People with heavy curtains, high windows or weak hands want their curtains to open and close by themselves, without replacing the rod or calling a fitter. We need a motorized curtain rod opener: a battery-powered set with one unit for each curtain of a pair, and a hand remote. It must fit the rod already on the wall, with the rod and curtains left up and without tools.

The curtains should also answer to a phone, a button on the unit and daylight. If someone draws a curtain by hand, nothing may break and the unit should carry on the movement.

We are a home-accessories brand selling through web shops and DIY chains, which reopen our prices every year. This is a middle-priced product. Its price must be able to fall with volume, and common bought parts should have a second source.

| Need | Target or limit |
|---|---|
| Volume | 50,000 sets a year |
| Rod | round, 16 to 38 mm |
| Curtains | 12 kg a pair, on sliding eyelets (friction 0.25) |
| Speed | 0.1 m/s |
| Motor rating | 4 W a unit |
| Battery | 3.7 V nominal, our approved pack class |
| Time between charges | 3 months, at two 1 m runs a day |
| Charging | USB-C, 5 V and 1 A, within 8 hours |
| Unit's mass | at most 400 g |
| Unit's length along the rod | at most 85 mm |
| Room before and behind the rod's axis | 55 mm each |
| Room below and above the rod | 130 mm and 30 mm |
| Hand pull on whatever holds the unit to the rod | 60 N |
| Remote | at most 80 × 25 × 15 mm, works at 15 m |
| Protection | IP20, indoors |

# The design

**What the curtain asks**

Each unit draws half the pair: 6 kg × 9.81 × 0.25 = 14.7 N. The unit itself weighs about 3 N. The rod may be thin, thick, smooth or dusty, and it stays on the wall.

**Design decisions**

1. **Clamp the rod; don't rest on it.** A wheel on top of the rod, pressed only by the unit's weight, grips with 0.7 × 3 = 2 N. So the body hangs below, and sprung hooks over the rod pull a driven tyre up against it. One hook beside the wheel would leave a tipping moment, so there are two, 24 mm to either side of the wheel.

2. **One V for every rod.** Each hook carries two 16 mm acetal rollers that slope down at 28° from a central ridge, so any rod centres itself. It touches them 8 × tan 28° = 4.3 mm from the ridge on the thinnest rod and 10.1 mm on the thickest. Between those rods the hook rises 23.5 mm. Its slide travels 32 mm, which leaves 7.6 mm in hand below and 1.0 mm above.

3. **Long, soft springs.** A stiff spring that grips a thin rod would press the tyre much harder on a thick one. Each clamp spring has 1 mm wire, 7 mm outside diameter and 47 coils: 80,000 × 1⁴ / (8 × 6³ × 47) = about 1 N/mm. Stretched by 18 mm on a 16 mm rod, it would pull only 18 N. If that rod is dusty (friction 0.5), the tyre would slip at about 16 N, below the 17 N or more needed with drag. So the spring is wound tight, and its coils part only at 4 N. It pulls 22 N on a 16 mm rod and about 45 N on 38 mm. Two springs less the weight press the tyre with 41 to 87 N. At twice the rate the top figure would be about 134 N.

4. **The gearmotor lies inside the wheel.** A motor lying between wheel and battery would stack 30 + 20 + 69 mm, and some 15 mm of walls and gaps makes 134 mm, over the 130 mm allowed below the rod. Instead, the 20 mm gearmotor lies in a cup-shaped hub under a 30 mm tyre. If its 4 mm shaft carried the wheel, 87 N at 16 mm would stress it to about 220 MPa. Two ball bearings, almost equally far from the rod's centre line, take about 44 N each, and the shaft carries torque only. The motor's can passes through the rear bearing, so it is ordered to 20 h10.

5. **Torque against grip.**
   - Needed: 14.7 N plus up to 4.4 N of drag, × 15 mm = 0.29 N m.
   - Given: 0.3 N m rated, through 125:1.
   - Grip on the thinnest rod at friction 0.7: 41 × 0.7 × 0.015 = 0.43 N m.
   - The controller calls a stall at 0.33 N m, before the tyre would slip. Only on a thin, dusty rod does it slip first, at 0.31 N m.

6. **Aluminium arms, cranked behind the rod.** The arm rises behind the rod, and its tongue runs over the rear roller to the ridge, where the load acts. A 60 N pull bends the 5.4 × 4.9 mm tongue at 30 mm: 60 × 30 / 21.5 = 84 MPa. Die-cast A380 yields near 160 MPa; PC-ABS would fail. Hook and spring pull in the same plane through the rod's axis, so the crank hardly tilts the slide.

7. **Side covers that come off.** With the hooks fully raised, about 30 mm remains between the wheel's front edge and the end of the front roller. Thinner rods enter there. For thicker ones the side covers, which carry hooks and springs, come off the body. The tightest gap, from the front roller to the spring's upper loop on the arm's slider, is then about 38.3 mm. A box on each cover's plate enters a socket in the body and carries the spring load; two pinched latches only stop the cover from sliding off.

8. **Supply and control.** At 3.7 V the two 18650 cells must be in parallel, giving 4,000 mAh. A converter lifts this to 12 V for the motor; at the motor's rated 10 V a full curtain would move at only about 86 mm/s. A ring magnet in the hub gives 16 counts a turn, 5.9 mm each, also when the curtain is drawn by hand. That wakes the controller, which drives on the same way. Stall at the rod's end resets the count. Bluetooth serves phone and remote, since infrared would need a clear view past the curtain.

9. **No wire crosses a moving joint.** The motor's case stands still. Its lead runs forward in a trough on the cradle, between wheel and battery, to the board behind the front face. The pack's lead runs up beside the cells to a keyed plug.

10. **Remote.** Three keys, a board and a CR1632 cell lie in two shells. Two captive screws keep the cell away from children.

**Making it**

At 100,000 units a year every plastic piece is injection moulded.

- Shells: ABS, drawn to front and rear. Screw wells reach deep inside, so 10 mm screws join a 61 mm body.
- Side covers: ABS, drawn sideways, a right and a left.
- Latch: ABS, one form for all four places.
- Cover plate and wheel hub: glass-filled nylon, for steady load.
- Tyre: TPU of 65 Shore A, moulded over the keyed hub.
- Cradle and rollers: acetal.
- Button, sensor ring, remote shells and keys: ABS; sensor window and light pipe: polycarbonate.
- Both circuit boards: FR4, etched and reflowed.
- Hook frame: PC-ABS; its window plate and domed cap: ABS.
- Arms: die-cast aluminium, drilled and coated.
- Buffer and battery pad: die cut from rubber and foam.
- Clamp and latch springs: coiled from spring steel.
- Bought: gearmotor, MR106 and 6704 bearings, magnet, battery pack, coin cell and its clip, pins, screws, switches and connectors.

**Assembly and service**

1. Fit sensor ring, light pipe and button into the front shell; screw the board over them.
2. Glue the magnet into the wheel and press on its front bearing. Press the rear bearing onto the cradle and the gearmotor into the cradle, push on the wheel, and lay this drive in the shell.
3. Plug in both leads, lay in the pack, close the rear shell and drive six screws.
4. Lay rollers and pins in each hook frame and press on the window plate. Screw on arm and cap; hang the spring.
5. Lay buffer, hook and latches in each cover, grease the rails and screw on the plate.
6. Push both covers onto the body.
7. Lay keys and board into the remote's front, and close it with the back and two screws.

For service, the covers come off by hand, and six screws open the body to reach the pack.

**Check against the brief**

| Target | Verdict |
|---|---|
| Rod 16 to 38 mm, no tools | Seat met. A 38 mm rod passes the spring's upper loop with only about 0.3 mm to spare, less the coating; to be tested. Fitting is missed above about 30 mm: there the covers must come off and be held down against some 45 N each while the body slides in; to be tested with users. On a ladder that takes a third hand, so each cover needs a catch that holds its hook raised until the body is in. Its place and its release have to be worked out, and it has to snap in within the slide's last 1.0 mm; to be checked. On thinner rods both hooks must be held up against as much as 92 N together while the rod enters, so the catches must hold them there too; to be tested with users |
| 12 kg pair | 20 N at the rim less 4.4 N leaves 15.6 N against 14.7 N; to be tested. On a thin, dusty rod (friction 0.5) the tyre grips with (2 × 22 − 3) × 0.5 = 20.5 N, against 19.1 N at most; to be tested on such a rod. The springs' loops must be tested for set at the 45 N of a 38 mm rod |
| 0.1 m/s | Met by calculation: at 12 V the idle speed is some 156 mm/s, and each 0.1 N m takes 15 off it, so 156 − 2.9 × 15 = about 112 mm/s at full load; to be tested. The motor runs hotter than at 10 V and the pack's peak current is 3.5 A, its fuse's rating, so both must be tested at 12 V |
| 4 W motor | Met as a rating. It draws 7 W at 0.3 N m and 12 V, for about 9 s a run; heating to be tested. The current limit lets 0.4 N m through for a moment, above the gearbox's 0.35 N m, so the stronger gearbox that the clutch calls for must bear this peak too; gear life to be tested |
| 3.7 V | Voltage met: two 3.7 V cells in parallel. Whether the pack is in your approved class isn't shown; you have to confirm it before release |
| 3 months | At full load, running takes about 2.2 A × 18 s × 90 days = 1.0 Ah. Standby must average under 1.3 mA; to be tested |
| Charge in 8 hours | 4 Ah at 0.8 A takes 5 hours plus the taper; to be tested |
| 400 g | Met by a sum of the parts: about 340 g, and 694 g for the set; to be weighed |
| 85 mm along the rod | Met: 74 mm over the hooks |
| 55 mm before and behind | Met: about 43 and 47.5 mm |
| 130 mm below, 30 mm above | Met: 114 mm, and 24 mm on the thickest rod |
| 60 N pull | The arm holds by calculation; stop, cover and socket to be tested |
| Remote | Size met: 68 × 22 × 12.3 mm. Range to be tested |
| IP20 | Gap of about 1 mm at most round the wheel, wiring inside the closed body; to be confirmed with a probe |
| Drawn by hand | Missed: on a 38 mm rod the tyre grips up to 87 × 0.7 × 0.015 = 0.91 N m, and on the thinnest up to 0.43 N m, both above the gearbox's 0.35 N m. A slip clutch between shaft and wheel, to be tested, must let go between 0.35 and 0.5 N m, a span that leaves room for wear: above the 0.33 N m that calls a stall, and within what a stronger gearbox must bear. The hub is full, so the gearmotor must move back for it and the rear shell grow, within the 55 mm allowed. That the unit carries on the movement is still to be tested |
| Phone, button, daylight | The board has Bluetooth, a switch and a light sensor; to be tested |
| Price, second source | Not costed: piece prices at 50,000 sets a year and above have to be worked out before release, to show whether they fall with volume. Bearings and connectors are standard; the gearmotor's can and shaft are made to order, so a second maker must be qualified |

The other trade-off is the front bearing's seat. It is moulded plastic under about 44 N for years, so ribs tie it to the side walls and the upper screw bosses. Its creep needs a long test.

I haven't yet put the catches or the clutch with its stronger gearbox into the model that follows. Both hold up its release.

design.py (build123d, millimetres) builds the pieces and their assembly, and ends with product, the parts list, where each made piece names the folder of its shop programs. Its other words: bodies: what moves as one, the first standing still; show: about six seconds of the product at work; stands: false if it is held, hung or bolted down; part_of: the larger machine; yearly: how many are made in a year; spec: the ratings, loads, sizes and flows of such a product. Part 1 of 2:

FILE: design.py
"""Curtain robot set: two carriages that hang on a curtain rod, and their remote."""

import functools
import math
from bisect import bisect
from itertools import accumulate

from build123d import *


# A robot's frame: x along the rod, the front toward -y, z up from the underside of the body.
FRONT, REAR = -1, 1
SIDES = (1, -1)
DRAFT, DIE_DRAFT, CORE_DRAFT = 0.6, 1.2, 3
PRESS = 0.08  # interference of moulded pegs and plugs

# Skin
BODY_W, BODY_D, BODY_H = 66, 61, 114
SKIN_H = 111
MID = SKIN_H / 2
SEAM = 21  # from the middle to each side cover
WALL, RIB, PARTITION = 1.4, 1.2, 1
PLAN_FULLNESS, FACE_FULLNESS = (3.1, 3.1), (3.6, 3.2)  # 2 is an ellipse, 12 nearly square
SIDE_FULLNESS, TAIL_FULLNESS = (3.2, 5), (20, 20)  # the rear top corner is square over the motor's tail
SKIN_DRAFT = 0.9
BODY_ROWS = (-22.5, -15, -7.5, 0, 7.5, 15, 22.5)
COVER_ROWS = (0.73, 0.82, 0.895, 0.95, 0.982, 0.996, 0.9997)  # shares of the half width
GUIDE_W, GUIDE_H, GUIDE_PLAY, GUIDE_LEAD = 2.6, 3, 0.1, 1  # ribs that lead the rear shell onto the front one
GUIDE_ROWS, GUIDE_TOP_X, GUIDE_BOTTOM_X = (8.5, 101), 16.5, 10

# Front face
SENSOR_Z, SENSOR_D, WINDOW_D = 77, 9.3, 4.2
BUTTON_Z, BUTTON_D, BUTTON_GAP = 60.5, 7.9, 0.25
LAMP_Z, LAMP_D = 52, 2.3
PORT_Z, PORT_W, PORT_H = 23.5, 9.4, 3.8
FACE_Y = -BODY_D / 2
SEAT_Y = -28.6  # flat pad behind the front face
WINDOW_SEAT_Y = FACE_Y + 1.4
KEY_TRAVEL, KEY_PLAY = 0.25, 0.25  # a key stands off its switch, so that no tolerance holds the switch down

# Screws and pegs
SCREW_D, PILOT_D, CLEAR_D, WELL_D, BOSS_D = 2, 1.6, 2.3, 4.3, 4.4
SMALL_D, SMALL_PILOT_D, SMALL_CLEAR_D, SMALL_WELL_D = 1.7, 1.35, 1.9, 3.5
CAPTIVE_L, CAPTIVE_THREAD, CAPTIVE_WAIST = 8, 3.6, 1.15
PEG_D, POST_D = 2, 3.6
DRILLED_CLEAR_D = 2.4
CASE_SCREWS = [(s * 13.8, z) for z in (14, 84.5) for s in SIDES]
CASE_JOINT_Y, CASE_FLOOR, CASE_PILOT = -14, 2, 9
TUBE_D = WELL_D + 2 * PARTITION

# Sockets for the side covers
SOCKET_Z0, SOCKET_Z1, SOCKET_Y, SOCKET_X = 21.5, 76.5, 10.2, 16
CATCH_Y, CATCH_H, CATCH_LEAD, RAMP = 17.4, 8.6, 1, 25  # the window's edge and the barb slope alike

# Drive wheel
WHEEL_D, WHEEL_Y0, WHEEL_Y1 = 30, -18, 22
WHEEL_Z = BODY_H - WHEEL_D / 2
WHEEL_GAP, OPENING_W = 0.6, 22.6
WEB = 1.5
MARK_R, MARK_D, MARK_DEPTH, MARKS = 11.2, 2.8, 0.5, 4
HUB_D, HUB_BORE, HUB_KEYS, COLLAR_D, COLLAR_Y = 26.2, 23.05, 6, 29.4, 16
RING_MAGNET, MAGNET_POLES = (21, 23, 4), 8  # bore, outside, width
FRONT_BEARING, FRONT_BEARING_Y, END_PLAY = (6, 10, 3), -21.3, 0.3  # MR106
SEAT_RIB_Y = WHEEL_Y0 - 1  # top of the ribs that brace the front bearing's seat
REAR_BEARING, REAR_BEARING_Y = (20, 27, 4), 17.9  # 6704
RUN = 0.25  # running clearance of moulded bearings, on the diameter

# Gearmotor of the 20D series, and its cradle
RATIO = 125
GEARBOX_D, GEARBOX_L, GEARBOX_Y, SPIGOT_D, SPIGOT_H = 20, 17.7, WHEEL_Y0 + WEB + 0.4, 7, 0.6
MOTOR_L, MOTOR_FLATS, TAIL_D, TAIL_H = 25, 15, 10, 2
MOTOR_Y = GEARBOX_Y + GEARBOX_L
SHAFT_D, SHAFT_FLATS, SHAFT_Y, SHAFT_SHOULDER_Y = 4, 3, FRONT_BEARING_Y + 0.1, GEARBOX_Y - SPIGOT_H - 0.3
TAB_X, TAB_Z, TAB_Y = 7, -3, MOTOR_Y + MOTOR_L + 1
FOOT_Y0, FOOT_Y1, FOOT_TOP, FOOT_BOTTOM, FOOT_W = 22.4, 24.4, 9.6, -19.9, 30  # heights from the wheel's axis
JAW_W, JAW_Y = 10.8, REAR_BEARING_Y - 1
CRADLE_SCREWS = [(s * 6.2, -17) for s in SIDES]
TROUGH_Y, TROUGH_W, TROUGH_H, WIRE_D = -1, 5, 3.4, 1.1

# Battery pack of two 18650 cells; its bay takes packs up to 19.3 across and 70.5 long
CELL_D, CELL_Y, PACK_Z0, PACK_Z1 = 18.7, (-5.8, 12.8), 8.5, 77.5
PACK_RIBS, PACK_PLAY, LEDGE_W = (24, 60), 0.3, 9
PAD_W, PAD_H, PAD_T, PAD_R, PAD_Z = 10, 26, 4, 2, 44

# Main board
BOARD_W, BOARD_H, BOARD_T, BOARD_Z, BOARD_Y = 29, 62, 1.6, 49, -18
BOARD_FACE_Y = BOARD_Y - BOARD_T
BOARD_R, BOARD_HOLE_D, PEG_HOLE_D = 1.5, 2.2, 2.1
BOARD_SCREWS = [(-11, 22.5), (11, 54)]
BOARD_PEGS = [(11.5, 21.5), (-11.5, 76.5)]
SWITCH_H, USB_H = 5, 10
MOTOR_PLUG, PACK_PLUG, PACK_POLES = (12, 69), (-12, 68), 5
SENSOR_TAB_W, SENSOR_TAB_Z = 14, 83.6  # carries the wheel's two magnetic sensors
PLUG_PITCH, HEADER_H, PLUG_H = 2, 6, 8  # JST PH

# Side covers
RIM_X = SEAM + 0.05
NOTCH_Y, NOTCH_Z = -5.5, 94.7
ARM_SLOT_X, ARM_SLOT_Z = 27, 77
GROOVES, GROOVE_W, GROOVE_DEPTH, GROOVE_END = 3, 0.5, 0.35, 21.5
GROOVE_CENTRE, GROOVE_RADII, GROOVE_STEPS = 35.5, (29.5, 50), (2.2, 1.3)
PLATE_X, BOX_X = 22.4, 16.25  # inner face of the cover plate, and the floor of its box
BOX_WALL, BOX_END_WALL = 1.2, 2  # the ends bear the spring's load
BOX_LEAD, BOX_END_LEAD = 1.6, 2.7  # chamfers that find the socket
PLATE_SCREWS = [(s * 15, z) for z in (43.5, 68.5) for s in SIDES]
PLATE_PEGS = [(s * 14.5, 35) for s in SIDES]
PLATE_SEAT_X = 22.9

# Latches; the rear one faces the front one
LATCH_Z, LATCH_H, LATCH_X0, LATCH_X1, LATCH_GAP = 56, 14.4, 21.25, 26.85, 0.25
LATCH_X = (LATCH_X0 + LATCH_X1) / 2
LATCH_GROOVES = ((22.8, 12), (24.3, 8.4), (25.8, 4.6))
LATCH_BACK, LATCH_TRAVEL, WING_Y, WING_X, WING_H = 15, 1.6, 23, 24.4, 17.6
BARB_X, BARB_H, LATCH_TIP_X, LATCH_TIP_LEAD, WING_PLAY = 19.2, 1.1, 17.3, 1.6, 0.12
LATCH_SPRING_D, LATCH_WIRE, LATCH_SPRING_FREE, LATCH_POCKET = 3.4, 0.4, 12, 23.4
LATCH_SEAT = LATCH_BACK - LATCH_TRAVEL

# The slider at the foot of each arm, its clamp spring and its buffer
LIFT, SINK = 26, 6  # travel above and below the place as drawn
SLIDER_Z0, SLIDER_Y, HEAD_Z = 28, {FRONT: -5.2, REAR: 7}, 81
RUNNER_Y, RUNNER_T, RUNNER_L = -8.3, 1.6, 18
SLIDE_PLAY, STOP_T, RAIL_T, RAIL_X = 0.2, 2, 1.4, 25
SPRING_X, SPRING_D, SPRING_WIRE, SPRING_COILS, SPRING_Z0, SPRING_Z1 = 24.75, 7, 1, 47, 16.5, 81
SPRING_FREE, SPRING_START = (SPRING_COILS + 1) * SPRING_WIRE, 4  # wound tight, so that its coils part only at 4 N
LOOP_POST_D, GUSSET_W = 3.8, 4.4
CHANNEL, BRIDGE_Y, BRIDGE_Z0, BRIDGE_Z1, BRIDGE_RELIEF = SPRING_D / 2 + 0.3, 5, 33, 41, 0.3
BUFFER_X0, BUFFER_W, BUFFER_T, BUFFER_H, BUFFER_R = 21.5, 5, 4, 8, 0.6
BUFFER_Y0 = CHANNEL + PARTITION - 0.1  # its inner rib stands clear of the spring's loop
BUFFER_Z0 = SLIDER_Z0 - SINK - BUFFER_H
MOUTH = [(4.5, 88.4), (SLIDER_Y[FRONT], 82.4)]  # bevel that lets a 38 mm rod pass under the front roller

# Hooks. Their origin is the ridge of the V in which the rollers touch the rod; "along" runs down a leg, "up" square to it.
HOOK_X, HOOK_Z, HOOK_W, SLOPE = 24, 129.5, 26, 28
LEG, BEND = 26.5, 10  # along to the centre of the round end; depth of the bend's centre under the V
UNDER_UP, BAND_UP, FLOOR_UP, RIM_UP, DOME_UP = 4.5, 6, 7.5, 17, 23
DOME_R, CAP_WALL, CAP_UP, HOOK_WALL = 12.9, 1, 15.8, 1.8
ROLLER_D, ROLLER_L, ROLLER_START = 16, 21, 2.5
ROLLER_END = ROLLER_START + ROLLER_L + 0.3
PIN_D, PIN_L, PIN_START = 2, 28, -1.3
RIDGE_Y, RIDGE_TOP, BLOCK_W, BLOCK_Y, RIDGE_RIB_Y = 4.7, 11, 5.6, 29.3, 3.7  # pin seats and their ribs
HOOK_PEGS = [(s * 9.2, w * 28.2) for w in (FRONT, REAR) for s in SIDES]
HOOK_BOSS_TOP, PEG_WEB_TOP, PEG_WEB_UNDER, PEG_GRIP = 1, -3.2, -4.3, 2.7
ARM_SCREWS, TIP_SCREW = [(s * 5.2, 33) for s in SIDES], (0, 0)
CAP_SCREWS, CAP_HEAD_Z, CAP_POST_Z = [(s * 7.2, 0) for s in SIDES], 2.6, 7

# Arms, as (y, z) in the robot's frame
ARM_W, ARM_Y0, ARM_Y1 = 5.4, 40.3, 47.5
ARM_X0, ARM_X1 = HOOK_X - ARM_W / 2, HOOK_X + ARM_W / 2
ARM_BACK = [(18.4, HEAD_Z), (26, 94.5), (36.5, 104.3), (ARM_Y1, 110)]
ARM_BELLY = [(ARM_Y0, 112.8), (31.5, 108.3), (20.5, 98), (16.9, 92.4)]
ARM_SEAT_Z, ARM_TOP_Z = 119.4, 125.2
EAR_W, EAR_Y0, EAR_Y1, EAR_Z0, EAR_Z1 = 15.4, 30.2, 36.3, 125, 127
TONGUE_Y, TONGUE_UNDER, TONGUE_OVER, TIP_Y, TIP_T = 38.9, 16.4, 21.4, 2.5, 2  # over the rear roller to the ridge

# Remote
REMOTE_W, REMOTE_H = 22, 68
REMOTE_T, REMOTE_WALL = 12, 1.4
STOP_Z, STOP_D, RING_D, RING_DEPTH, RING_DISH = REMOTE_H - REMOTE_W / 2, 7.4, 16.7, 0.45, 0.4
KEYS_Z, KEY_D, KEY_GAP = (43.1, 33.7), 6.7, 0.2
DISH_Z, DISH_D, DISH_DEPTH, EYE_D = REMOTE_W / 2, 9.7, 2.2, 2.4
REMOTE_SCREWS = [(0, 20.5), (0, 63.6)]
REMOTE_BOARD_W, REMOTE_BOARD_T, REMOTE_BOARD_Z0 = 17.4, 0.8, 17.6
REMOTE_FLOOR, CAPTIVE_LIP, KEY_SWITCH_H = 3.6, 1, 1.5
BOARD_GRIPS = (26, 50)  # ribs that keep board and keys in the front when the back is off
COIN_D, COIN_T, COIN_Z, CLIP_L, CLIP_H = 16, 3.2, 35.6, 23, 4  # CR1632 in a retainer of the Keystone 3013 size

ROBOTS = [Location(), Location((-107, 77, 0), (0, 0, 3))]
REMOTE = Location((-84, -42, 0), (0, 0, 22))
HALF_ROD = 1000  # each robot serves one half of the rod, which may have any length


def tan(degrees):
    return math.tan(math.radians(degrees))


def across(y, way):
    """The plane at y that faces the front or the rear, with z up; its x is the robot's when it faces the front."""
    return Plane((0, y, 0), x_dir=(-way, 0, 0), z_dir=(0, way, 0))


def span(u0, u1, v0, v1, mode=Mode.ADD):
    """A rectangle between two pairs of limits, in the open sketch."""
    with Locations(((u0 + u1) / 2, (v0 + v1) / 2)):
        Rectangle(abs(u1 - u0), abs(v1 - v0), mode=mode)


def rounds(plane, places, d, length, taper=0, mode=Mode.ADD):
    """Bosses, pegs or holes that start on the plane, in the open part; they narrow by taper."""
    with BuildSketch(plane) as circles:
        with Locations(*places):
            Circle(d / 2)
    extrude(circles.sketch, amount=length, taper=taper, mode=mode)


def pilots(plane, places, depth):
    """Drafted pilot holes for the thread-forming screws, in the open part."""
    rounds(plane, places, PILOT_D + depth * tan(DRAFT), depth, DRAFT, Mode.SUBTRACT)


def ribs(plane, limits, length, taper=0, mode=Mode.ADD):
    """Ribs or pockets (u0, u1, v0, v1) that start on the plane, in the open part; they narrow by taper."""
    for limit in limits:
        with BuildSketch(plane) as outline:
            span(*limit)
        extrude(outline.sketch, amount=length, taper=taper, mode=mode)


def turned(profile, axis=Axis.Y, mode=Mode.ADD):
    """Revolves (radius, place along the axis) corners about Y or Z, in the open part."""
    with BuildSketch(Plane.XY if axis == Axis.Y else Plane.XZ) as half:
        Polygon(*profile, align=None)
    revolve(half.sketch, axis, mode=mode)


# ---------------------------------------------------------------- skin


def girth(x, inset=0):
    """Half depth and half height of the skin at x."""
    share = abs(x) / (BODY_W / 2 - inset)
    return [(size - inset) * (1 - share**p) ** (1 / q) for size, (p, q) in ((BODY_D / 2, PLAN_FULLNESS), (MID, FACE_FULLNESS))]


@functools.cache
def quarter(fullness, steps=12):
    """Evenly spaced points on a quarter of the side outline, as shares of half depth and half height."""
    turns = [math.pi / 2 * k / 400 for k in range(400)]
    fine = [Vector(math.sin(t) ** (2 / fullness[0]), math.cos(t) ** (2 / fullness[1])) for t in turns] + [Vector(1, 0)]
    run = [0, *accumulate(math.hypot((b.X - a.X) * BODY_D, (b.Y - a.Y) * SKIN_H) for a, b in zip(fine, fine[1:]))]
    spots = [(bisect(run, s := run[-1] * k / steps) - 1, s) for k in range(steps)]
    return [fine[i] + (fine[i + 1] - fine[i]) * ((s - run[i]) / (run[i + 1] - run[i])) for i, s in spots] + fine[-1:]


def flank(x, inset, way, top=SIDE_FULLNESS):
    """The skin's front or rear outline at x, from the bottom to the top."""
    depth, height = girth(x, inset)
    steps = 12 if top == SIDE_FULLNESS else 32
    shares = [(p.X, -p.Y) for p in quarter(SIDE_FULLNESS, steps)] + [(p.X, p.Y) for p in quarter(top, steps)[-2::-1]]
    points = [Vector(x, way * depth * u, MID + (height - tan(SKIN_DRAFT) * depth * u) * v) for u, v in shares]
    return Edge.make_spline(points, parameters=list(range(len(points))))


@functools.cache
def half_skin(way, inset=0, past=0):
    """The front or rear half of the centre body as a solid, reaching past the parting."""
    sections = []
    for x in BODY_ROWS:
        edge = flank(x, inset, way, TAIL_FULLNESS if way == REAR else SIDE_FULLNESS)
        low, high, over = edge @ 0, edge @ 1, Vector(0, -way * past, 0)
        corners = [high, high + over, low + over, low] if past else [high, low]
        sections.append(Face(Wire([edge, *(Edge.make_line(a, b) for a, b in zip(corners, corners[1:]))])))
    with BuildPart() as half:
        loft(sections)
        side = SEAM - inset + 10 * tan(DRAFT)
        ribs(across(-way * 10, way), [(-side, side, -10, SKIN_H + 10)], BODY_D, DRAFT, Mode.INTERSECT)
    return half.part


@functools.cache
def cover_skin(inset=0, start=RIM_X):
    """The right side cover as a solid, from x = start outward."""
    rows = [start, *(share * (BODY_W / 2 - inset) for share in COVER_ROWS)]
    with BuildPart() as dome:
        loft([Face(Wire([flank(x, inset, FRONT), flank(x, inset, REAR)])) for x in rows])
    return dome.part


def parting_outline(inset):
    """The centre body's outline where the shells meet."""
    with BuildSketch() as outline:
        with BuildLine():
            row = [(SEAM - inset) * k / 4 for k in range(-4, 5)]
            top, bottom = (Spline(*[(x, MID + s * girth(x, inset)[1]) for x in row]) for s in SIDES)
            Line(top @ 0, bottom @ 0)
            Line(top @ 1, bottom @ 1)
        make_face()
    return outline.sketch


# ---------------------------------------------------------------- centre body


def shell_openings(way):
    """What is cut from a shell's rim: the wheel's opening, and the windows for the covers' boxes and latches."""
    start, lead = across(-way * 3, way), 3 * tan(DRAFT)
    depth = 3 + (WHEEL_Y1 if way == REAR else -WHEEL_Y0) + WHEEL_GAP
    with BuildPart() as cuts:
        rounds(start, [(0, WHEEL_Z)], WHEEL_D + 2 * WHEEL_GAP, depth, DRAFT)
        ribs(start, [(-OPENING_W / 2, OPENING_W / 2, WHEEL_Z, BODY_H + 2)], depth, DRAFT)
        ribs(start, [(s * (SEAM - 3), s * (SEAM + 2), SOCKET_Z0 - lead, SOCKET_Z1 + lead) for s in SIDES], 3 + SOCKET_Y, DRAFT)
        ribs(start, [(s * (SEAM - 2.8), s * (SEAM + 1.8), LATCH_Z - CATCH_H / 2 - 0.2, LATCH_Z + CATCH_H / 2 + 0.2) for s in SIDES], 3 + CATCH_Y, DRAFT)
        mouth = SEAM - CATCH_Y * tan(DRAFT)
        with BuildSketch(Plane.XY.offset(LATCH_Z)):
            for s in SIDES:
                corners = (mouth - CATCH_LEAD - 0.5, CATCH_Y - 0.5 * tan(RAMP)), (mouth + 0.5, CATCH_Y - 0.5 * tan(RAMP)), (mouth + 0.5, CATCH_Y + (CATCH_LEAD + 0.5) * tan(RAMP))
                Polygon(*[(s * x, way * y) for x, y in corners][::s * way], align=None)
        extrude(amount=CATCH_H / 2 - 0.05, both=True)
    return cuts.part


def socket_walls(way):
    """The walls that shut the two sockets off from the inside, in the open part."""
    x0, x1, z0, z1 = SOCKET_X - PARTITION, SEAM - 0.5, SOCKET_Z0 - 0.3, SOCKET_Z1 + 0.3
    with BuildSketch(across(0, way)) as walls:
        for s in SIDES:
            span(s * x0, s * x1, z0 - PARTITION, z1 + PARTITION)
            span(s * SOCKET_X, s * x1, z0, z1, Mode.SUBTRACT)
    extrude(walls.sketch, amount=BODY_D / 2, taper=-DRAFT)


def tie_ribs(plane):
    """Ribs from the case bosses to the side walls, in the open part."""
    ribs(plane, [(x, math.copysign(SEAM, x), z - RIB / 2, z + RIB / 2) for x, z in CASE_SCREWS], BODY_D / 2, -DRAFT)


def guide_ribs(way, length, taper):
    """Eight ribs round the rim, from the parting on, in the open part."""
    top, bottom = MID + girth(GUIDE_TOP_X, WALL)[1], MID - girth(GUIDE_BOTTOM_X, WALL)[1]
    limits = [(s * (SEAM - WALL - GUIDE_W), s * SEAM, z - RIB / 2, z + RIB / 2) for s in SIDES for z in GUIDE_ROWS]
    for x, z0, z1 in ((GUIDE_TOP_X, top - GUIDE_W, SKIN_H), (GUIDE_BOTTOM_X, 0, bottom + GUIDE_W)):
        limits += [(s * x - RIB / 2, s * x + RIB / 2, z0, z1) for s in SIDES]
    ribs(across(0, way), limits, length, taper)


def seat_ribs():
    """Ribs that hold the front bearing's seat square under the clamp load, to the side walls and the upper case bosses, in the open part."""
    half, row = PARTITION / 2, GUIDE_ROWS[1]
    ribs(across(SEAT_RIB_Y, FRONT), [(-SEAM, SEAM, row - half, row + half)], 12, -DRAFT)
    for x, z in CASE_SCREWS[2:]:
        reach = Vector(x, 0, z - WHEEL_Z)
        ribs(Plane((0, SEAT_RIB_Y, WHEEL_Z), x_dir=reach, z_dir=(0, FRONT, 0)), [(0, reach.length, -half, half)], 12, -DRAFT)


def screw_wells():
    """The wells in the rear shell down which the screws go, to the front shell and to the cradle."""
    with BuildPart() as wells:
        rounds(across(CASE_JOINT_Y + CASE_FLOOR, REAR), CASE_SCREWS, WELL_D, BODY_D, -DRAFT)
        rounds(across(FOOT_Y1 + CASE_FLOOR, REAR), [(x, WHEEL_Z + z) for x, z in CRADLE_SCREWS], WELL_D, 10, -DRAFT)
    return wells.part


def make_front_shell():
    board, seat, axis = across(BOARD_FACE_Y, FRONT), across(WHEEL_Y0 - WHEEL_GAP, FRONT), [(0, WHEEL_Z)]
    seat_d, seat_depth = FRONT_BEARING[1] - PRESS / 2, WHEEL_Y0 - WHEEL_GAP - FRONT_BEARING_Y + END_PLAY
    # Sockets, bosses, bearing seat and battery ledge
    with BuildPart() as fittings:
        socket_walls(FRONT)
        guide_ribs(FRONT, BODY_D / 2, -DRAFT)
        rounds(across(CASE_JOINT_Y, FRONT), CASE_SCREWS, BOSS_D, 18, -DRAFT)
        tie_ribs(across(CASE_JOINT_Y - 1, FRONT))
        rounds(board, BOARD_SCREWS, BOSS_D, 12, -DRAFT)
        rounds(board, BOARD_PEGS, POST_D, 12, -DRAFT)
        rounds(board, BOARD_PEGS, PEG_D, -BOARD_T - 0.4, 2)
        seat_ribs()
        rounds(seat.offset(-0.2), axis, seat_d + 2 * RIB, 12, -DRAFT)
        rounds(seat.offset(-0.2), axis, seat_d - 1, 12, DRAFT, Mode.SUBTRACT)
        ribs(across(-1, FRONT), [(-LEDGE_W / 2, LEDGE_W / 2, PACK_Z0 - 0.15 - RIB, PACK_Z0 - 0.15), (-RIB / 2, RIB / 2, 0, PACK_Z0 - 0.6)], 28, -DRAFT)
        with BuildSketch(across(SEAT_Y, FRONT)):
            with Locations((0, (SENSOR_Z + LAMP_Z) / 2 + 1.5)):
                SlotOverall(SENSOR_Z - LAMP_Z + 10, 13, rotation=90)
        extrude(amount=2)
    with BuildPart() as room:
        add(half_skin(FRONT, WALL, 3))
        add(fittings.part, mode=Mode.SUBTRACT)
    with BuildPart() as guides:
        guide_ribs(REAR, GUIDE_H, DRAFT)
        loft([across(y, REAR) * parting_outline(WALL + GUIDE_PLAY + lead) for y, lead in ((0, 0), (1, 0.03), (GUIDE_H, GUIDE_LEAD))], ruled=True, mode=Mode.INTERSECT)
    with BuildPart() as shell:
        add(half_skin(FRONT))
        add(room.part, mode=Mode.SUBTRACT)
        add(guides.part)
        add(shell_openings(FRONT), mode=Mode.SUBTRACT)
        rounds(seat, axis, seat_d, seat_depth, mode=Mode.SUBTRACT)
        rounds(seat, axis, seat_d + 0.7, 0.4, 45, Mode.SUBTRACT)
        with BuildSketch(across(SEAT_Y + 1, FRONT)):
            for z, d in ((SENSOR_Z, SENSOR_D - PRESS), (BUTTON_Z, BUTTON_D + 2 * BUTTON_GAP), (LAMP_Z, LAMP_D - 0.05)):
                with Locations((0, z)):
                    Circle(d / 2)
            with Locations((0, PORT_Z)):
                SlotOverall(PORT_W, PORT_H)  # clears a USB-C receptacle
        extrude(amount=5, mode=Mode.SUBTRACT)
        pilots(across(CASE_JOINT_Y, FRONT), CASE_SCREWS, CASE_PILOT)
        pilots(board, BOARD_SCREWS, 7)
    return shell.part


def make_rear_shell():
    foot, screws = across(FOOT_Y1, REAR), [(x, WHEEL_Z + z) for x, z in CRADLE_SCREWS]
    bed, middle = CELL_D / 2 + PACK_PLAY, CELL_Y[1] - PACK_PLAY
    with BuildPart() as fittings:
        ribs(across(5, REAR), [(-SOCKET_X + 0.5, SOCKET_X - 0.5, z - PARTITION / 2, z + PARTITION / 2) for z in PACK_RIBS], BODY_D / 2, -DRAFT)
        with BuildSketch():
            with Locations((0, middle)):
                Circle(bed)
            Polygon((-bed - 2.5, 4), (bed + 2.5, 4), (bed, middle), (-bed, middle), align=None)
        extrude(amount=PACK_Z1, mode=Mode.SUBTRACT)
        socket_walls(REAR)
        ribs(across(1, REAR), [(-LEDGE_W / 2, LEDGE_W / 2, PACK_Z0 - 0.22 - RIB, PACK_Z0 - 0.22), (-RIB / 2, RIB / 2, 0, PACK_Z0 - 0.6)], 28, -DRAFT)
        rounds(across(CASE_JOINT_Y, REAR), CASE_SCREWS, TUBE_D, BODY_D, -DRAFT)
        tie_ribs(across(19, REAR))
        rounds(foot, screws, TUBE_D, 7, -DRAFT)
        ribs(across(MOTOR_Y + MOTOR_L + 0.2, REAR), [(s * (TAIL_D / 2 + 1), s * GEARBOX_D / 2, WHEEL_Z + 1, WHEEL_Z + 1 + PARTITION) for s in SIDES], 4, -DRAFT)  # stops behind the motor
    with BuildPart() as room:
        add(half_skin(REAR, WALL, 3))
        add(fittings.part, mode=Mode.SUBTRACT)
    with BuildPart() as shell:
        add(half_skin(REAR))
        add(room.part, mode=Mode.SUBTRACT)
        rounds(across(CASE_JOINT_Y, REAR), CASE_SCREWS, TUBE_D, -CASE_JOINT_Y, -DRAFT)
        add(shell_openings(REAR), mode=Mode.SUBTRACT)
        add(screw_wells(), mode=Mode.SUBTRACT)
        rounds(across(CASE_JOINT_Y, REAR), CASE_SCREWS, CLEAR_D, CASE_FLOOR, mode=Mode.SUBTRACT)
        rounds(foot, screws, CLEAR_D, CASE_FLOOR, mode=Mode.SUBTRACT)
    return shell.part


def make_button():
    r, top = BUTTON_D / 2, BOARD_FACE_Y - SWITCH_H - KEY_PLAY
    with BuildPart() as button:
        # Flange and stem
        turned([(0, FACE_Y - 0.1), (r, FACE_Y - 0.1), (r, SEAT_Y), (r + 1.2, SEAT_Y), (r + 1.2, SEAT_Y + 1), (r - 1.1, SEAT_Y + 1),
                (r - 1.2, FACE_Y + 1.5), (1.3, FACE_Y + 1.5), (1.2, top), (0, top)])
        fillet(button.edges().filter_by(GeomType.CIRCLE).sort_by(Axis.Y)[0], 0.4)
    return button.part


def make_sensor_ring():
    r = SENSOR_D / 2
    with BuildPart() as ring:
        # The flange, and the tube that shades the sensor from the indicator
        turned([(WINDOW_D / 2 + 0.05, FACE_Y), (r - 0.2, FACE_Y), (r, FACE_Y + 0.2), (r, SEAT_Y), (r + 1.1, SEAT_Y), (r + 1.1, SEAT_Y + 1.1),
                (r + 0.1, SEAT_Y + 1.1), (r, BOARD_FACE_Y - 0.1), (r - 1.1, BOARD_FACE_Y - 0.1), (r - 1.25, WINDOW_SEAT_Y), (WINDOW_D / 2 + 0.05, WINDOW_SEAT_Y)])
    return ring.part


def make_sensor_window():
    r = WINDOW_D / 2
    with BuildPart() as window:
        turned([(0, FACE_Y), (r - 0.15, FACE_Y), (r, FACE_Y + 0.15), (r, WINDOW_SEAT_Y), (r + 1, WINDOW_SEAT_Y), (r + 1, FACE_Y + 2.5), (0, FACE_Y + 2.5)])  # flange
    return window.part


def make_light_pipe():
    r, end = LAMP_D / 2, BOARD_FACE_Y - 1.3
    with BuildPart() as pipe:
        # Flange and stem
        turned([(0, FACE_Y + 0.1), (r - 0.15, FACE_Y + 0.1), (r, FACE_Y + 0.25), (r, SEAT_Y), (r + 0.9, SEAT_Y), (r + 0.9, SEAT_Y + 1.1), (r + 0.3, SEAT_Y + 1.1), (r + 0.2, end), (0, end)])
    return pipe.part


# ---------------------------------------------------------------- drive, about the wheel's axis


def hub_outside():
    """The hub as the tyre meets it: drum, keys and collar."""
    start, length = across(COLLAR_Y, FRONT), COLLAR_Y - WHEEL_Y0
    root = HUB_D + 2 * length * tan(DRAFT)
    with BuildPart() as drum:
        rounds(start, [(0, 0)], root, length, DRAFT)
        with BuildSketch(start):  # keys under the tyre
            with PolarLocations(root / 2 - 0.6, HUB_KEYS, start_angle=30):
                Rectangle(2, 2.4)
        extrude(amount=length - 2, taper=DRAFT)
        rounds(across(COLLAR_Y, REAR), [(0, 0)], COLLAR_D, WHEEL_Y1 - COLLAR_Y, DRAFT)
    return drum.part


def hub_room():
    """The room for gearmotor and ring magnet, and the rear bearing's seat, whose shoulder meets the outer ring only."""
    inside, r, seat = WHEEL_Y0 + WEB, HUB_BORE / 2, (REAR_BEARING[1] - PRESS) / 2
    relief = REAR_BEARING_Y - 0.4
    with BuildPart() as room:
        turned([(0, SHAFT_SHOULDER_Y), (SPIGOT_D / 2 + 0.3, SHAFT_SHOULDER_Y), (SPIGOT_D / 2 + 0.6, inside), (r, inside), (r + (relief - inside) * tan(DRAFT), relief), (seat - 0.9, relief),
                (seat - 0.9, REAR_BEARING_Y), (seat, REAR_BEARING_Y), (seat, WHEEL_Y1 - 0.3), (seat + 0.3, WHEEL_Y1), (0, WHEEL_Y1)])
    return room.part


def shaft_seat():
    with BuildPart() as seat:
        with BuildSketch(across(FRONT_BEARING_Y, REAR)):
            Circle((SHAFT_D - PRESS / 2) / 2)
            Rectangle(SHAFT_D, SHAFT_FLATS - PRESS / 2, mode=Mode.INTERSECT)
        extrude(amount=SHAFT_SHOULDER_Y - FRONT_BEARING_Y)
        turned([(0, SHAFT_SHOULDER_Y - 0.5), (SHAFT_FLATS / 2 - 0.2, SHAFT_SHOULDER_Y - 0.5), (SHAFT_FLATS / 2 + 0.3, SHAFT_SHOULDER_Y), (0, SHAFT_SHOULDER_Y)])
    return seat.part


def make_wheel_hub():
    r, shoulder = (FRONT_BEARING[0] + PRESS / 2) / 2, FRONT_BEARING_Y + FRONT_BEARING[2]
    with BuildPart() as hub:
        add(hub_outside())
        # The journal for the front bearing
        turned([(0, FRONT_BEARING_Y), (r - 0.3, FRONT_BEARING_Y), (r, FRONT_BEARING_Y + 0.3), (r, shoulder), (r + 0.45, shoulder), (r + 0.75, WHEEL_Y0), (0, WHEEL_Y0)])
        add(hub_room(), mode=Mode.SUBTRACT)
        add(shaft_seat(), mode=Mode.SUBTRACT)
        with BuildSketch(across(WHEEL_Y0, REAR)):
            with PolarLocations(MARK_R, MARKS):
                Circle(MARK_D / 2)
                Circle(MARK_D / 2 - 0.4, mode=Mode.SUBTRACT)
        extrude(amount=MARK_DEPTH, mode=Mode.SUBTRACT)
    return hub.part


def make_tyre():
    with BuildPart() as tyre:
        rounds(across(WHEEL_Y0, REAR), [(0, 0)], WHEEL_D, COLLAR_Y - WHEEL_Y0)
        rims = tyre.edges().filter_by(GeomType.CIRCLE).sort_by(Axis.Y)
        fillet(rims[0], 0.8)
        add(hub_outside(), mode=Mode.SUBTRACT)
    return tyre.part


def make_ring_magnet():
    # Eight poles round its rim, read by two sensors on the main board
    bore, outside, width = RING_MAGNET
    with BuildPart() as magnet:
        rounds(across(WHEEL_Y0 + WEB, REAR), [(0, 0)], outside, width)
        chamfer(magnet.edges().filter_by(GeomType.CIRCLE), 0.3)
        rounds(across(WHEEL_Y0 + WEB, REAR), [(0, 0)], bore, width, mode=Mode.SUBTRACT)
    return magnet.part


def inner_ring(bore, outside, width):
    r, land = bore / 2, (bore + 0.28 * (outside - bore)) / 2
    with BuildPart() as ring:
        turned([(r + 0.15, 0), (land, 0), (land, width), (r + 0.15, width), (r, width - 0.15), (r, 0.15)], Axis.Z)
    return ring.part


def outer_ring(bore, outside, width):
    """With the balls and shields, which stand back from the faces."""
    r, land, shield = outside / 2, (outside - 0.28 * (outside - bore)) / 2, (bore + 0.28 * (outside - bore)) / 2 + 0.02
    with BuildPart() as ring:
        turned([(shield, 0.3), (land, 0.3), (land, 0), (r - 0.15, 0), (r, 0.15), (r, width - 0.15), (r - 0.15, width), (land, width), (land, width - 0.3), (shield, width - 0.3)], Axis.Z)
    return ring.part


def make_front_inner_ring():
    return inner_ring(*FRONT_BEARING)


def make_front_outer_ring():
    return outer_ring(*FRONT_BEARING)


def make_rear_inner_ring():
    return inner_ring(*REAR_BEARING)


def make_rear_outer_ring():
    return outer_ring(*REAR_BEARING)


def cradle_pilots():
    with BuildPart() as holes:
        rounds(across(FOOT_Y1, FRONT), CRADLE_SCREWS, PILOT_D + CASE_PILOT * tan(DRAFT), CASE_PILOT, DRAFT)
    return holes.part


def make_cradle():
    # Holds the motor by its flats. Two jaws make the can round for the rear bearing, two forks lie round the rear shell's tubes, and a trough keeps the lead off the wheel
    face, r, flat = across(FOOT_Y0, FRONT), (REAR_BEARING[0] + PRESS / 2) / 2, (MOTOR_FLATS - PRESS / 2) / 2
    forks = [(x, z - WHEEL_Z) for x, z in CASE_SCREWS[2:]]
    fork_d = TUBE_D + 2 * (FOOT_Y1 - CASE_JOINT_Y) * tan(DRAFT) + RUN
    shoulder, wires = REAR_BEARING_Y + REAR_BEARING[2], (-WIRE_D - 0.03, WIRE_D + 0.03, FOOT_BOTTOM - 1, FOOT_BOTTOM + WIRE_D + 0.7)
    with BuildPart() as cradle:
        turned([(0, JAW_Y), (r - 0.4, JAW_Y), (r, JAW_Y + 0.6), (r, FOOT_Y0), (0, FOOT_Y0)])
        ribs(face, [(-JAW_W / 2, JAW_W / 2, -r - 1, r + 1)], FOOT_Y0 - JAW_Y, DRAFT, Mode.INTERSECT)
        with BuildSketch(face):
            Circle(r + 0.9)
            span(-r - 1, r + 1, -r - 1, FOOT_TOP, Mode.INTERSECT)
        extrude(amount=FOOT_Y0 - shoulder)
        with BuildSketch(across(FOOT_Y0, REAR)) as foot:
            side = [(FOOT_W / 2, FOOT_BOTTOM), (FOOT_W / 2, -8), (r + 2, 5), (r - 1.5, FOOT_TOP)]
            Polygon(*side, *[(-x, z) for x, z in side[::-1]], align=None)
            fillet(foot.vertices(), 1)
            with Locations(*forks):
                Circle(fork_d / 2, mode=Mode.SUBTRACT)
        extrude(amount=FOOT_Y1 - FOOT_Y0)
        rounds(face, CRADLE_SCREWS, BOSS_D + 0.2, CASE_PILOT + RIB - (FOOT_Y1 - FOOT_Y0), DRAFT)
        ribs(face, [(-TROUGH_W / 2, TROUGH_W / 2, FOOT_BOTTOM, FOOT_BOTTOM + TROUGH_H)], FOOT_Y0 - TROUGH_Y, DRAFT)
        ribs(face, [wires], FOOT_Y0 - TROUGH_Y, -DRAFT, Mode.SUBTRACT)
        ribs(face, [wires], FOOT_Y0 - FOOT_Y1, mode=Mode.SUBTRACT)
        with BuildSketch(across(JAW_Y, REAR)):
            Circle((GEARBOX_D - PRESS / 2) / 2)
            Rectangle(GEARBOX_D, 2 * flat, mode=Mode.INTERSECT)
        extrude(amount=FOOT_Y1 - JAW_Y, mode=Mode.SUBTRACT)
        ribs(across(JAW_Y, REAR), [(-r, r, -flat - 0.3, flat + 0.3)], 0.6, 30, Mode.SUBTRACT)
        add(cradle_pilots(), mode=Mode.SUBTRACT)
    return cradle.part


def make_gearbox():
    # Housing of the bought gearmotor's spur stages
    r, nose = GEARBOX_D / 2, GEARBOX_Y - SPIGOT_H
    with BuildPart() as case:
        turned([(SHAFT_D / 2 + 0.02, nose), (SPIGOT_D / 2, nose), (SPIGOT_D / 2, GEARBOX_Y), (r - 0.4, GEARBOX_Y), (r, GEARBOX_Y + 0.4), (r, MOTOR_Y), (3, MOTOR_Y),
                (3, MOTOR_Y - 1.6), (r - 0.6, MOTOR_Y - 1.6), (r - 0.6, GEARBOX_Y + 3), (SHAFT_D / 2 + 0.02, GEARBOX_Y + 3)])
    return case.part


def make_gearbox_output():
    # Gear train and output shaft, which is ordered to this length with two flats
    r, first = GEARBOX_D / 2 - 1.4, GEARBOX_Y + 3.1
    with BuildPart() as output:
        turned([(0, SHAFT_Y), (SHAFT_D / 2 - 0.3, SHAFT_Y), (SHAFT_D / 2, SHAFT_Y + 0.3), (SHAFT_D / 2, first), (r, first), (r, MOTOR_Y - 1.8),
                (2.4, MOTOR_Y - 1.8), (2.4, MOTOR_Y - 4.2), (0, MOTOR_Y - 4.2)])
        ribs(across(SHAFT_Y, REAR), [(-SHAFT_D, SHAFT_D, s * SHAFT_FLATS / 2, s * SHAFT_D) for s in SIDES], SHAFT_SHOULDER_Y - SHAFT_Y, mode=Mode.SUBTRACT)
    return output.part


def make_motor():
    # Can, magnets and end cap of the 130-size motor, with its tags bent over. The can passes through the rear bearing, so it is ordered to 20 h10
    end = MOTOR_Y + MOTOR_L
    with BuildPart() as can:
        with BuildSketch(across(MOTOR_Y, REAR)):
            Circle(GEARBOX_D / 2)
            Rectangle(GEARBOX_D, MOTOR_FLATS, mode=Mode.INTERSECT)
        extrude(amount=MOTOR_L)
        rounds(across(MOTOR_Y, FRONT), [(0, 0)], 6, 1)
        rounds(across(end, REAR), [(0, 0)], TAIL_D, TAIL_H)
        ribs(across(end, REAR), [(s * TAB_X - 0.9, s * TAB_X + 0.9, TAB_Z, TAB_Z + 2) for s in SIDES], TAB_Y - end + 0.2)
        rounds(across(MOTOR_Y + 1, REAR), [(0, 0)], 13.4, MOTOR_L - 3, mode=Mode.SUBTRACT)
        rounds(across(MOTOR_Y - 1, REAR), [(0, 0)], 2.04, MOTOR_L + 1 + TAIL_H, mode=Mode.SUBTRACT)
    return can.part


def make_motor_rotor():
    # Pinion, shaft, armature and commutator
    y = MOTOR_Y
    with BuildPart() as rotor:
        turned([(0, y - 4), (2.1, y - 4), (2.1, y - 1.1), (1, y - 1.1), (1, y + 1.1), (2, y + 1.1), (2, y + 2.5), (5, y + 2.5), (5, y + 5), (6.3, y + 5), (6.3, y + 15),
                (5, y + 15), (5, y + 17.5), (2, y + 17.5), (2, y + 22.9), (1, y + 22.9), (1, y + MOTOR_L + 1.4), (0, y + MOTOR_L + 1.4)])
    return rotor.part


# ---------------------------------------------------------------- electrics


def make_battery_pack():
    with BuildPart() as pack:
        rounds(Plane.XY, [(0, y) for y in CELL_Y], CELL_D, PACK_Z1 - PACK_Z0)
        ribs(Plane.XY, [(-8, 6, *CELL_Y)], PACK_Z1 - PACK_Z0)  # the protection board lies in the left groove
    return pack.part


def make_battery_pad():
    with BuildPart() as pad:
        with BuildSketch():
            RectangleRounded(PAD_W, PAD_H, PAD_R)
        extrude(amount=PAD_T)
    return pad.part


def make_main_board():
    with BuildPart() as board:
        with BuildSketch():
            RectangleRounded(BOARD_W, BOARD_H, BOARD_R)
            top, tip, half = BOARD_H / 2, SENSOR_TAB_Z - BOARD_Z, SENSOR_TAB_W / 2
            Polygon((-half - tip + top, top), (half + tip - top, top), (half, tip), (-half, tip), align=None)
            for places, d in ((BOARD_SCREWS, BOARD_HOLE_D), (BOARD_PEGS, PEG_HOLE_D)):
                with Locations(*[(x, z - BOARD_Z) for x, z in places]):
                    Circle(d / 2, mode=Mode.SUBTRACT)
        extrude(amount=BOARD_T)
    return board.part


def make_usb_socket():
    with BuildPart() as socket:
        with BuildSketch():
            SlotOverall(8.94, 3.16)
        extrude(amount=USB_H)
        with BuildSketch(Plane.XY.offset(USB_H)):
            SlotOverall(8.34, 2.56)  # USB Type-C receptacle
        extrude(amount=-6.2, mode=Mode.SUBTRACT)
        ribs(Plane.XY.offset(USB_H - 6.2), [(-3.345, 3.345, -0.35, 0.35)], 4.45)
    return socket.part


def switch_base(side, height, stem_d):
    with BuildPart() as base:
        ribs(Plane.XY, [(-side / 2, side / 2, -side / 2, side / 2)], height)
        rounds(Plane.XY.offset(0.3), [(0, 0)], stem_d + 0.1, height, mode=Mode.SUBTRACT)
    return base.part


def switch_stem(top, stem_d):
    with BuildPart() as stem:
        rounds(Plane.XY.offset(0.3 + KEY_TRAVEL), [(0, 0)], stem_d, top - 0.3 - KEY_TRAVEL)
    return stem.part


def make_button_switch():
    return switch_base(6, 3.5, 3.4)


def make_button_switch_stem():
    return switch_stem(SWITCH_H, 3.4)


def header(pins):
    """A shrouded JST PH header with its keyway."""
    half = (pins - 1) * PLUG_PITCH / 2 + 1.95
    with BuildPart() as shroud:
        ribs(Plane.XY, [(-2.25, 2.25, -half, half)], HEADER_H)
        ribs(Plane.XY.offset(1.6), [(-1.7, 1.7, 0.5 - half, half - 0.5), (0, 2.25, -0.6, 0.6)], HEADER_H, mode=Mode.SUBTRACT)
    return shroud.part


def plug(pins):
    """A JST PH housing with its key; it wedges in the shroud."""
    half = (pins - 1) * PLUG_PITCH / 2 + 1.95
    with BuildPart() as housing:
        ribs(Plane.XY.offset(1.6), [(-1.73, 1.73, 0.5 - half, half - 0.5), (0, 2.2, -0.5, 0.5)], PLUG_H - 1.6)
        ribs(Plane.XY.offset(PLUG_H - 0.9), [(-2.2, 2.2, -half, half)], 0.9)
    return housing.part


def make_motor_socket():
    return header(2)


def make_motor_plug():
    return plug(2)


def make_battery_socket():
    return header(PACK_POLES)


def make_battery_plug():
    return plug(PACK_POLES)


# ---------------------------------------------------------------- side covers, drawn for the right side


def cover_openings():
    """What is cut from a cover's rim: the top notch, the arm's slot and the two latch windows."""
    start, half = Plane.YZ.offset(RIM_X - 1), LATCH_H / 2 + LATCH_GAP
    with BuildPart() as cuts:
        ribs(start, [(NOTCH_Y, BODY_D / 2 + 2, NOTCH_Z, SKIN_H)], 12, DRAFT)
        ribs(start, [(12, BODY_D / 2 + 1, ARM_SLOT_Z, NOTCH_Z + 1)], ARM_SLOT_X - RIM_X + 1, DRAFT)
        for way in (FRONT, REAR):
            with BuildSketch(Plane.XZ.offset(-way * (WING_Y - 2.5))) as window:
                x0, x1, lean = RIM_X - 1, LATCH_X1 + LATCH_GAP, 7 * tan(DRAFT)
                Polygon((x0, LATCH_Z - half - lean), (x1, LATCH_Z - half), (x1, LATCH_Z + half), (x0, LATCH_Z + half + lean), align=None)
                fillet(window.vertices().group_by(Axis.X)[-1], 1.8)
            extrude(amount=-way * 9, mode=Mode.ADD)
    return cuts.part

@functools.cache
def make_right_cover():
    plate = Plane.YZ.offset(PLATE_X)
    guide = LATCH_H / 2 + LATCH_GAP + 0.1
    low, high, post = SLIDER_Z0 - SINK, SLIDER_Z0 + RUNNER_L + LIFT + 0.02, SPRING_Z0 - LOOP_POST_D / 2 - 0.03
    front, rear, back = SLIDER_Y[FRONT] - SLIDE_PLAY, SLIDER_Y[REAR] + SLIDE_PLAY, ARM_X1 + SLIDE_PLAY
    grip = BUFFER_Y0 + 0.1, BUFFER_Y0 + BUFFER_T - 0.1
    # Rails, upper stop, the buffer's seat, latch guides, bosses and the spring's post
    with BuildPart() as fittings:
        ribs(Plane.YZ.offset(ARM_X0 + RUNNER_T + SLIDE_PLAY), [(front, front - RAIL_T, 5, NOTCH_Z)], 9, -DRAFT)  # runs down past the spring's post, and takes its load
        ribs(Plane.YZ.offset(RAIL_X), [(rear, rear + RAIL_T, low + 0.5, NOTCH_Z + 1)], 7, -DRAFT)  # the arm passes inside this rail, so it runs right up
        ribs(Plane.YZ.offset(back), [(CHANNEL + 0.7, CHANNEL + 0.7 + RIB, BUFFER_Z0 - 1, NOTCH_Z + 1)], 5, -DRAFT)  # likewise, and backs the slider when the hook is pushed outward
        ribs(Plane.YZ.offset(ARM_X0), [(front - 0.03, RUNNER_Y, high, high + STOP_T)], 11, -DRAFT)
        ribs(Plane.YZ.offset(BUFFER_X0), [(grip[0] - PARTITION, grip[1] + RIB, BUFFER_Z0 - WALL, BUFFER_Z0), (sum(grip) / 2 - RIB / 2, sum(grip) / 2 + RIB / 2, 5, BUFFER_Z0 - 1),
                                           (grip[0] - PARTITION, grip[0], BUFFER_Z0 - 1, SPRING_Z0 - 0.3), (grip[1], grip[1] + RIB, BUFFER_Z0 - 1, SPRING_Z0 - 0.3)], 9, -DRAFT)
        for way in (FRONT, REAR):
            ribs(plate, [(way * LATCH_SEAT, way * (LATCH_SEAT - RIB), LATCH_Z - guide - RIB, LATCH_Z + guide + RIB)], 11, -DRAFT)
            for s in SIDES:
                z0, z1 = LATCH_Z + s * guide, LATCH_Z + s * (guide + RIB)
                ribs(plate, [(way * (WING_Y + 0.03), way * BODY_D / 2, z0, z1)], 11, -DRAFT)
                ribs(Plane.YZ.offset(WING_X + WING_PLAY), [(way * (LATCH_SEAT - 0.5), way * (WING_Y + 1), z0 + s * 0.1, z1 - s * 0.1)], 8, -DRAFT)
        rounds(Plane.YZ.offset(PLATE_SEAT_X + RIB), PLATE_SCREWS, BOSS_D, 9, -DRAFT)
        rounds(plate, PLATE_PEGS, POST_D, 11, -DRAFT)
        rounds(plate, PLATE_PEGS, PEG_D, RIM_X + 0.1 - PLATE_X, 2)
        rounds(Plane.YZ.offset(RIM_X + 0.2), [(0, post)], LOOP_POST_D, 9, -DRAFT)
        ribs(Plane.YZ.offset(SPRING_X + SPRING_WIRE / 2 + 0.2), [(-GUSSET_W / 2, GUSSET_W / 2, 5, post), (front - 0.5, grip[0] - 0.5, post - RIB / 2, post + RIB / 2)], 5, -DRAFT)
    with BuildPart() as room:
        add(cover_skin(WALL, RIM_X - 1))
        ribs(plate, [(-CHANNEL, CHANNEL, SPRING_Z0 + 0.05, NOTCH_Z + 1)], SPRING_X + SPRING_D / 2 + SLIDE_PLAY - PLATE_X, DRAFT)
        ribs(plate, [(rear + RAIL_T + 0.2, 13, HEAD_Z, NOTCH_Z + 1)], back - PLATE_X, DRAFT)
        add(fittings.part, mode=Mode.SUBTRACT)
    with BuildPart() as grooves:
        with BuildSketch(Plane.YZ.offset(RIM_X + 0.3)):
            for k in range(GROOVES):
                a, b = (r - k * step for r, step in zip(GROOVE_RADII, GROOVE_STEPS))
                with Locations(*[(way * GROOVE_CENTRE, MID) for way in (FRONT, REAR)]):
                    Ellipse(a + GROOVE_W / 2, b + GROOVE_W / 2)
                    Ellipse(a - GROOVE_W / 2, b - GROOVE_W / 2, mode=Mode.SUBTRACT)
            span(-GROOVE_END, GROOVE_END, 0, SKIN_H, Mode.INTERSECT)
        extrude(amount=BODY_W / 2 - SEAM + 1)
        add(cover_skin(GROOVE_DEPTH, RIM_X - 1), mode=Mode.SUBTRACT)
    with BuildPart() as cover:
        add(cover_skin())
        add(grooves.part, mode=Mode.SUBTRACT)
        add(room.part, mode=Mode.SUBTRACT)
        add(cover_openings(), mode=Mode.SUBTRACT)
        pilots(Plane.YZ.offset(PLATE_SEAT_X + RIB), PLATE_SCREWS, 5.8)
    return cover.part


def make_left_cover():
    with BuildPart() as cover:
        add(make_right_cover().mirror(Plane.YZ))
    return cover.part


def plate_box(inset=0):
    """The box that enters the body's socket, with its lead-in all round."""
    half, z0, z1, floor = SOCKET_Y - 0.15 - inset, SOCKET_Z0 + 0.25 + inset, SOCKET_Z1 - 0.25 - inset, BOX_X + inset
    lead, end_lead = BOX_LEAD - inset / 2, BOX_END_LEAD - inset
    with BuildPart() as box:
        ribs(Plane.YZ.offset(RIM_X), [(-half, half, z0, z1)], floor - RIM_X, 1)
        with BuildSketch():
            Polygon((floor, half - lead), (floor, lead - half), (floor + lead, -half), (RIM_X, -half), (RIM_X, half), (floor + lead, half), align=None)
        extrude(amount=SKIN_H, mode=Mode.INTERSECT)
        with BuildSketch(Plane.XZ):
            Polygon((floor, z1 - lead), (floor, z0 + lead), (floor + end_lead, z0), (RIM_X, z0), (RIM_X, z1), (floor + end_lead, z1), align=None)
        extrude(amount=BODY_D, both=True, mode=Mode.INTERSECT)
    return box.part


def make_cover_plate():
    # Shuts slider and latches into the cover; its box carries the spring's load into the body's socket, and the slider runs on its two ribs
    face, top, wing = Plane.YZ.offset(RIM_X), Plane.YZ.offset(PLATE_X), WING_H / 2 + 2
    with BuildPart() as room:
        add(plate_box(BOX_WALL))
        ribs(face, [(-SOCKET_Y, SOCKET_Y, SOCKET_Z0 + 0.25 + BOX_END_WALL, SOCKET_Z1 - 0.25 - BOX_END_WALL)], BOX_X - RIM_X, 1, Mode.INTERSECT)
        ribs(face, [(s * (BRIDGE_Y + 0.4), s * (BRIDGE_Y + 0.4 + PARTITION), SOCKET_Z0, SOCKET_Z1) for s in SIDES], BOX_X - RIM_X, -1, Mode.SUBTRACT)
    with BuildPart() as plate:
        with BuildSketch(face) as flange:
            span(-19, 19, PLATE_PEGS[0][1] - 3, PLATE_SCREWS[-1][1] + 3.4)
            span(-WING_Y - 1, WING_Y + 1, LATCH_Z - wing, LATCH_Z + wing)
            fillet(flange.vertices(), 1.2)
            span(BOX_WALL + 0.15 - SOCKET_Y, SOCKET_Y - 0.15 - BOX_WALL, SOCKET_Z0, SOCKET_Z1, Mode.SUBTRACT)
            for way in (FRONT, REAR):
                span(way * (LATCH_SEAT - 0.2), way * BODY_D / 2, LATCH_Z - LATCH_H / 2 - LATCH_GAP, LATCH_Z + LATCH_H / 2 + LATCH_GAP, Mode.SUBTRACT)
        extrude(amount=PLATE_X - RIM_X)
        add(plate_box())
        add(room.part, mode=Mode.SUBTRACT)
        rounds(top, PLATE_SCREWS, TUBE_D + 0.2, PLATE_SEAT_X + RIB - PLATE_X, 2)
        rounds(face, PLATE_SCREWS, WELL_D, PLATE_SEAT_X - RIM_X, mode=Mode.SUBTRACT)
        rounds(face, PLATE_SCREWS, CLEAR_D, 4, mode=Mode.SUBTRACT)
        rounds(face, PLATE_PEGS, PEG_HOLE_D, 2, mode=Mode.SUBTRACT)
    return plate.part


def latch_pockets():
    """The latch's spring pocket and the coring beside it."""
    back, depth = across(-LATCH_BACK, FRONT), LATCH_POCKET - LATCH_BACK
    with BuildPart() as pockets:
        rounds(back, [(LATCH_X, 0)], LATCH_SPRING_D + 0.35, depth, DRAFT)
        ribs(back, [(LATCH_X0 + 1.2, LATCH_X1 - 1.2, s * 3, s * (LATCH_H / 2 - 1.3)) for s in SIDES], depth, DRAFT)
    return pockets.part


def make_latch():
    """The front right latch, about its own middle height."""
    back, tongue = across(-LATCH_BACK, FRONT), CATCH_Y - 0.2
    with BuildPart() as latch:
        with BuildSketch(back) as outline:
            span(LATCH_X0, LATCH_X1, -LATCH_H / 2, LATCH_H / 2)
            fillet(outline.vertices().group_by(Axis.X)[-1], 1.6)
        extrude(amount=BODY_D / 2 - LATCH_BACK, taper=DRAFT)
        add(cover_skin().moved(Pos(0, 0, -LATCH_Z)), mode=Mode.INTERSECT)
        for x, length in LATCH_GROOVES:
            with BuildSketch(across(0.45 - girth(x)[0], FRONT)):
                with Locations((x, 0)):
                    SlotOverall(length, 0.6, rotation=90)
            extrude(amount=2, mode=Mode.SUBTRACT)
        # Wings, and the tongue whose barb catches behind the body's side wall
        ribs(back, [(PLATE_X + WING_PLAY, WING_X, -WING_H / 2, WING_H / 2)], WING_Y - LATCH_BACK, DRAFT)
        crest, half = BARB_X - 0.15, CATCH_H / 2 - 0.3
        tip = tongue + BARB_H - (crest - LATCH_TIP_X) * tan(RAMP)
        with BuildPart(mode=Mode.PRIVATE) as barb:
            with BuildSketch():
                Polygon((LATCH_X0 + 0.5, -LATCH_BACK), (LATCH_TIP_X, -LATCH_BACK), (LATCH_TIP_X, 0.5 - tip), (LATCH_TIP_X + 0.3, -tip - 0.3 * tan(RAMP)), (crest, -tongue - BARB_H),
                        (BARB_X, -tongue - BARB_H), (BARB_X, -tongue), (LATCH_X0 + 0.5, -tongue), align=None)
            extrude(amount=half, both=True)
            with BuildSketch(Plane.XZ):
                end = [(LATCH_TIP_X, half - LATCH_TIP_LEAD), (LATCH_TIP_X + LATCH_TIP_LEAD, half), (LATCH_X, half)]
                Polygon(*end[::-1], *[(x, -z) for x, z in end], align=None)
            extrude(amount=BODY_D, mode=Mode.INTERSECT)
        add(barb.part)
        add(latch_pockets(), mode=Mode.SUBTRACT)
    return latch.part


def coil(outer, wire, length):
    with BuildPart() as tube:
        turned([(outer / 2 - wire, 0), (outer / 2, 0), (outer / 2, length), (outer / 2 - wire, length)], Axis.Z)
    return tube.part


def make_latch_spring():
    return coil(LATCH_SPRING_D, LATCH_WIRE, LATCH_POCKET - LATCH_SEAT - 0.05)


def make_clamp_spring():
    return coil(SPRING_D, SPRING_WIRE, SPRING_Z1 - SPRING_Z0)  # the coils only; a loop at each end lies round its post


def make_buffer():
    # Ends the hook's fall
    with BuildPart() as buffer:
        with BuildSketch():
            RectangleRounded(BUFFER_W, BUFFER_H, BUFFER_R)
        extrude(amount=BUFFER_T)
    return buffer.part


# ---------------------------------------------------------------- arms, about the hook's middle plane


def arm_outline():
    """Slider, crank and neck; then the tongue under the cap, which takes the rod's load at the hook's ridge."""
    slope = math.radians(SLOPE)
    at_y = lambda y, up: (y, HOOK_Z + (up - y * math.sin(slope)) / math.cos(slope))
    inner, seat = on_leg(ROLLER_START - 0.5, TONGUE_UNDER)[0], HOOK_Z + RIDGE_TOP
    over = [(TONGUE_Y, ARM_TOP_Z), at_y(TONGUE_Y, TONGUE_OVER), at_y(inner, TONGUE_OVER)]
    tip = [(TIP_Y, seat + TIP_T), (-TIP_Y, seat + TIP_T), (-TIP_Y, seat), (RIDGE_Y, seat)]
    under = [at_y(inner, TONGUE_UNDER), at_y(EAR_Y0, TONGUE_UNDER), (EAR_Y0, EAR_Z0 - 0.5), (EAR_Y1, ARM_SEAT_Z), (ARM_Y0, ARM_SEAT_Z)]
    root = SLIDER_Y[REAR], HEAD_Z
    with BuildSketch() as outline:
        Polygon((SLIDER_Y[FRONT], SLIDER_Z0), (SLIDER_Y[REAR], SLIDER_Z0), root, *ARM_BACK, (ARM_Y1, ARM_TOP_Z), *over, *tip, *under, *ARM_BELLY, *MOUTH, align=None)
        blends = [*zip(ARM_BACK, (5, 30, 25, 5)), ((ARM_Y1, ARM_TOP_Z), 4), *zip(over, (1.5, 10.5, 10)), *zip(under[:2], (2, 2.5)), (under[-1], 2), *zip(ARM_BELLY, (5, 20, 25, 5))]
        for corner, radius in blends:
            fillet(outline.vertices().sort_by_distance((*corner, 0))[0], radius)
    return outline.sketch
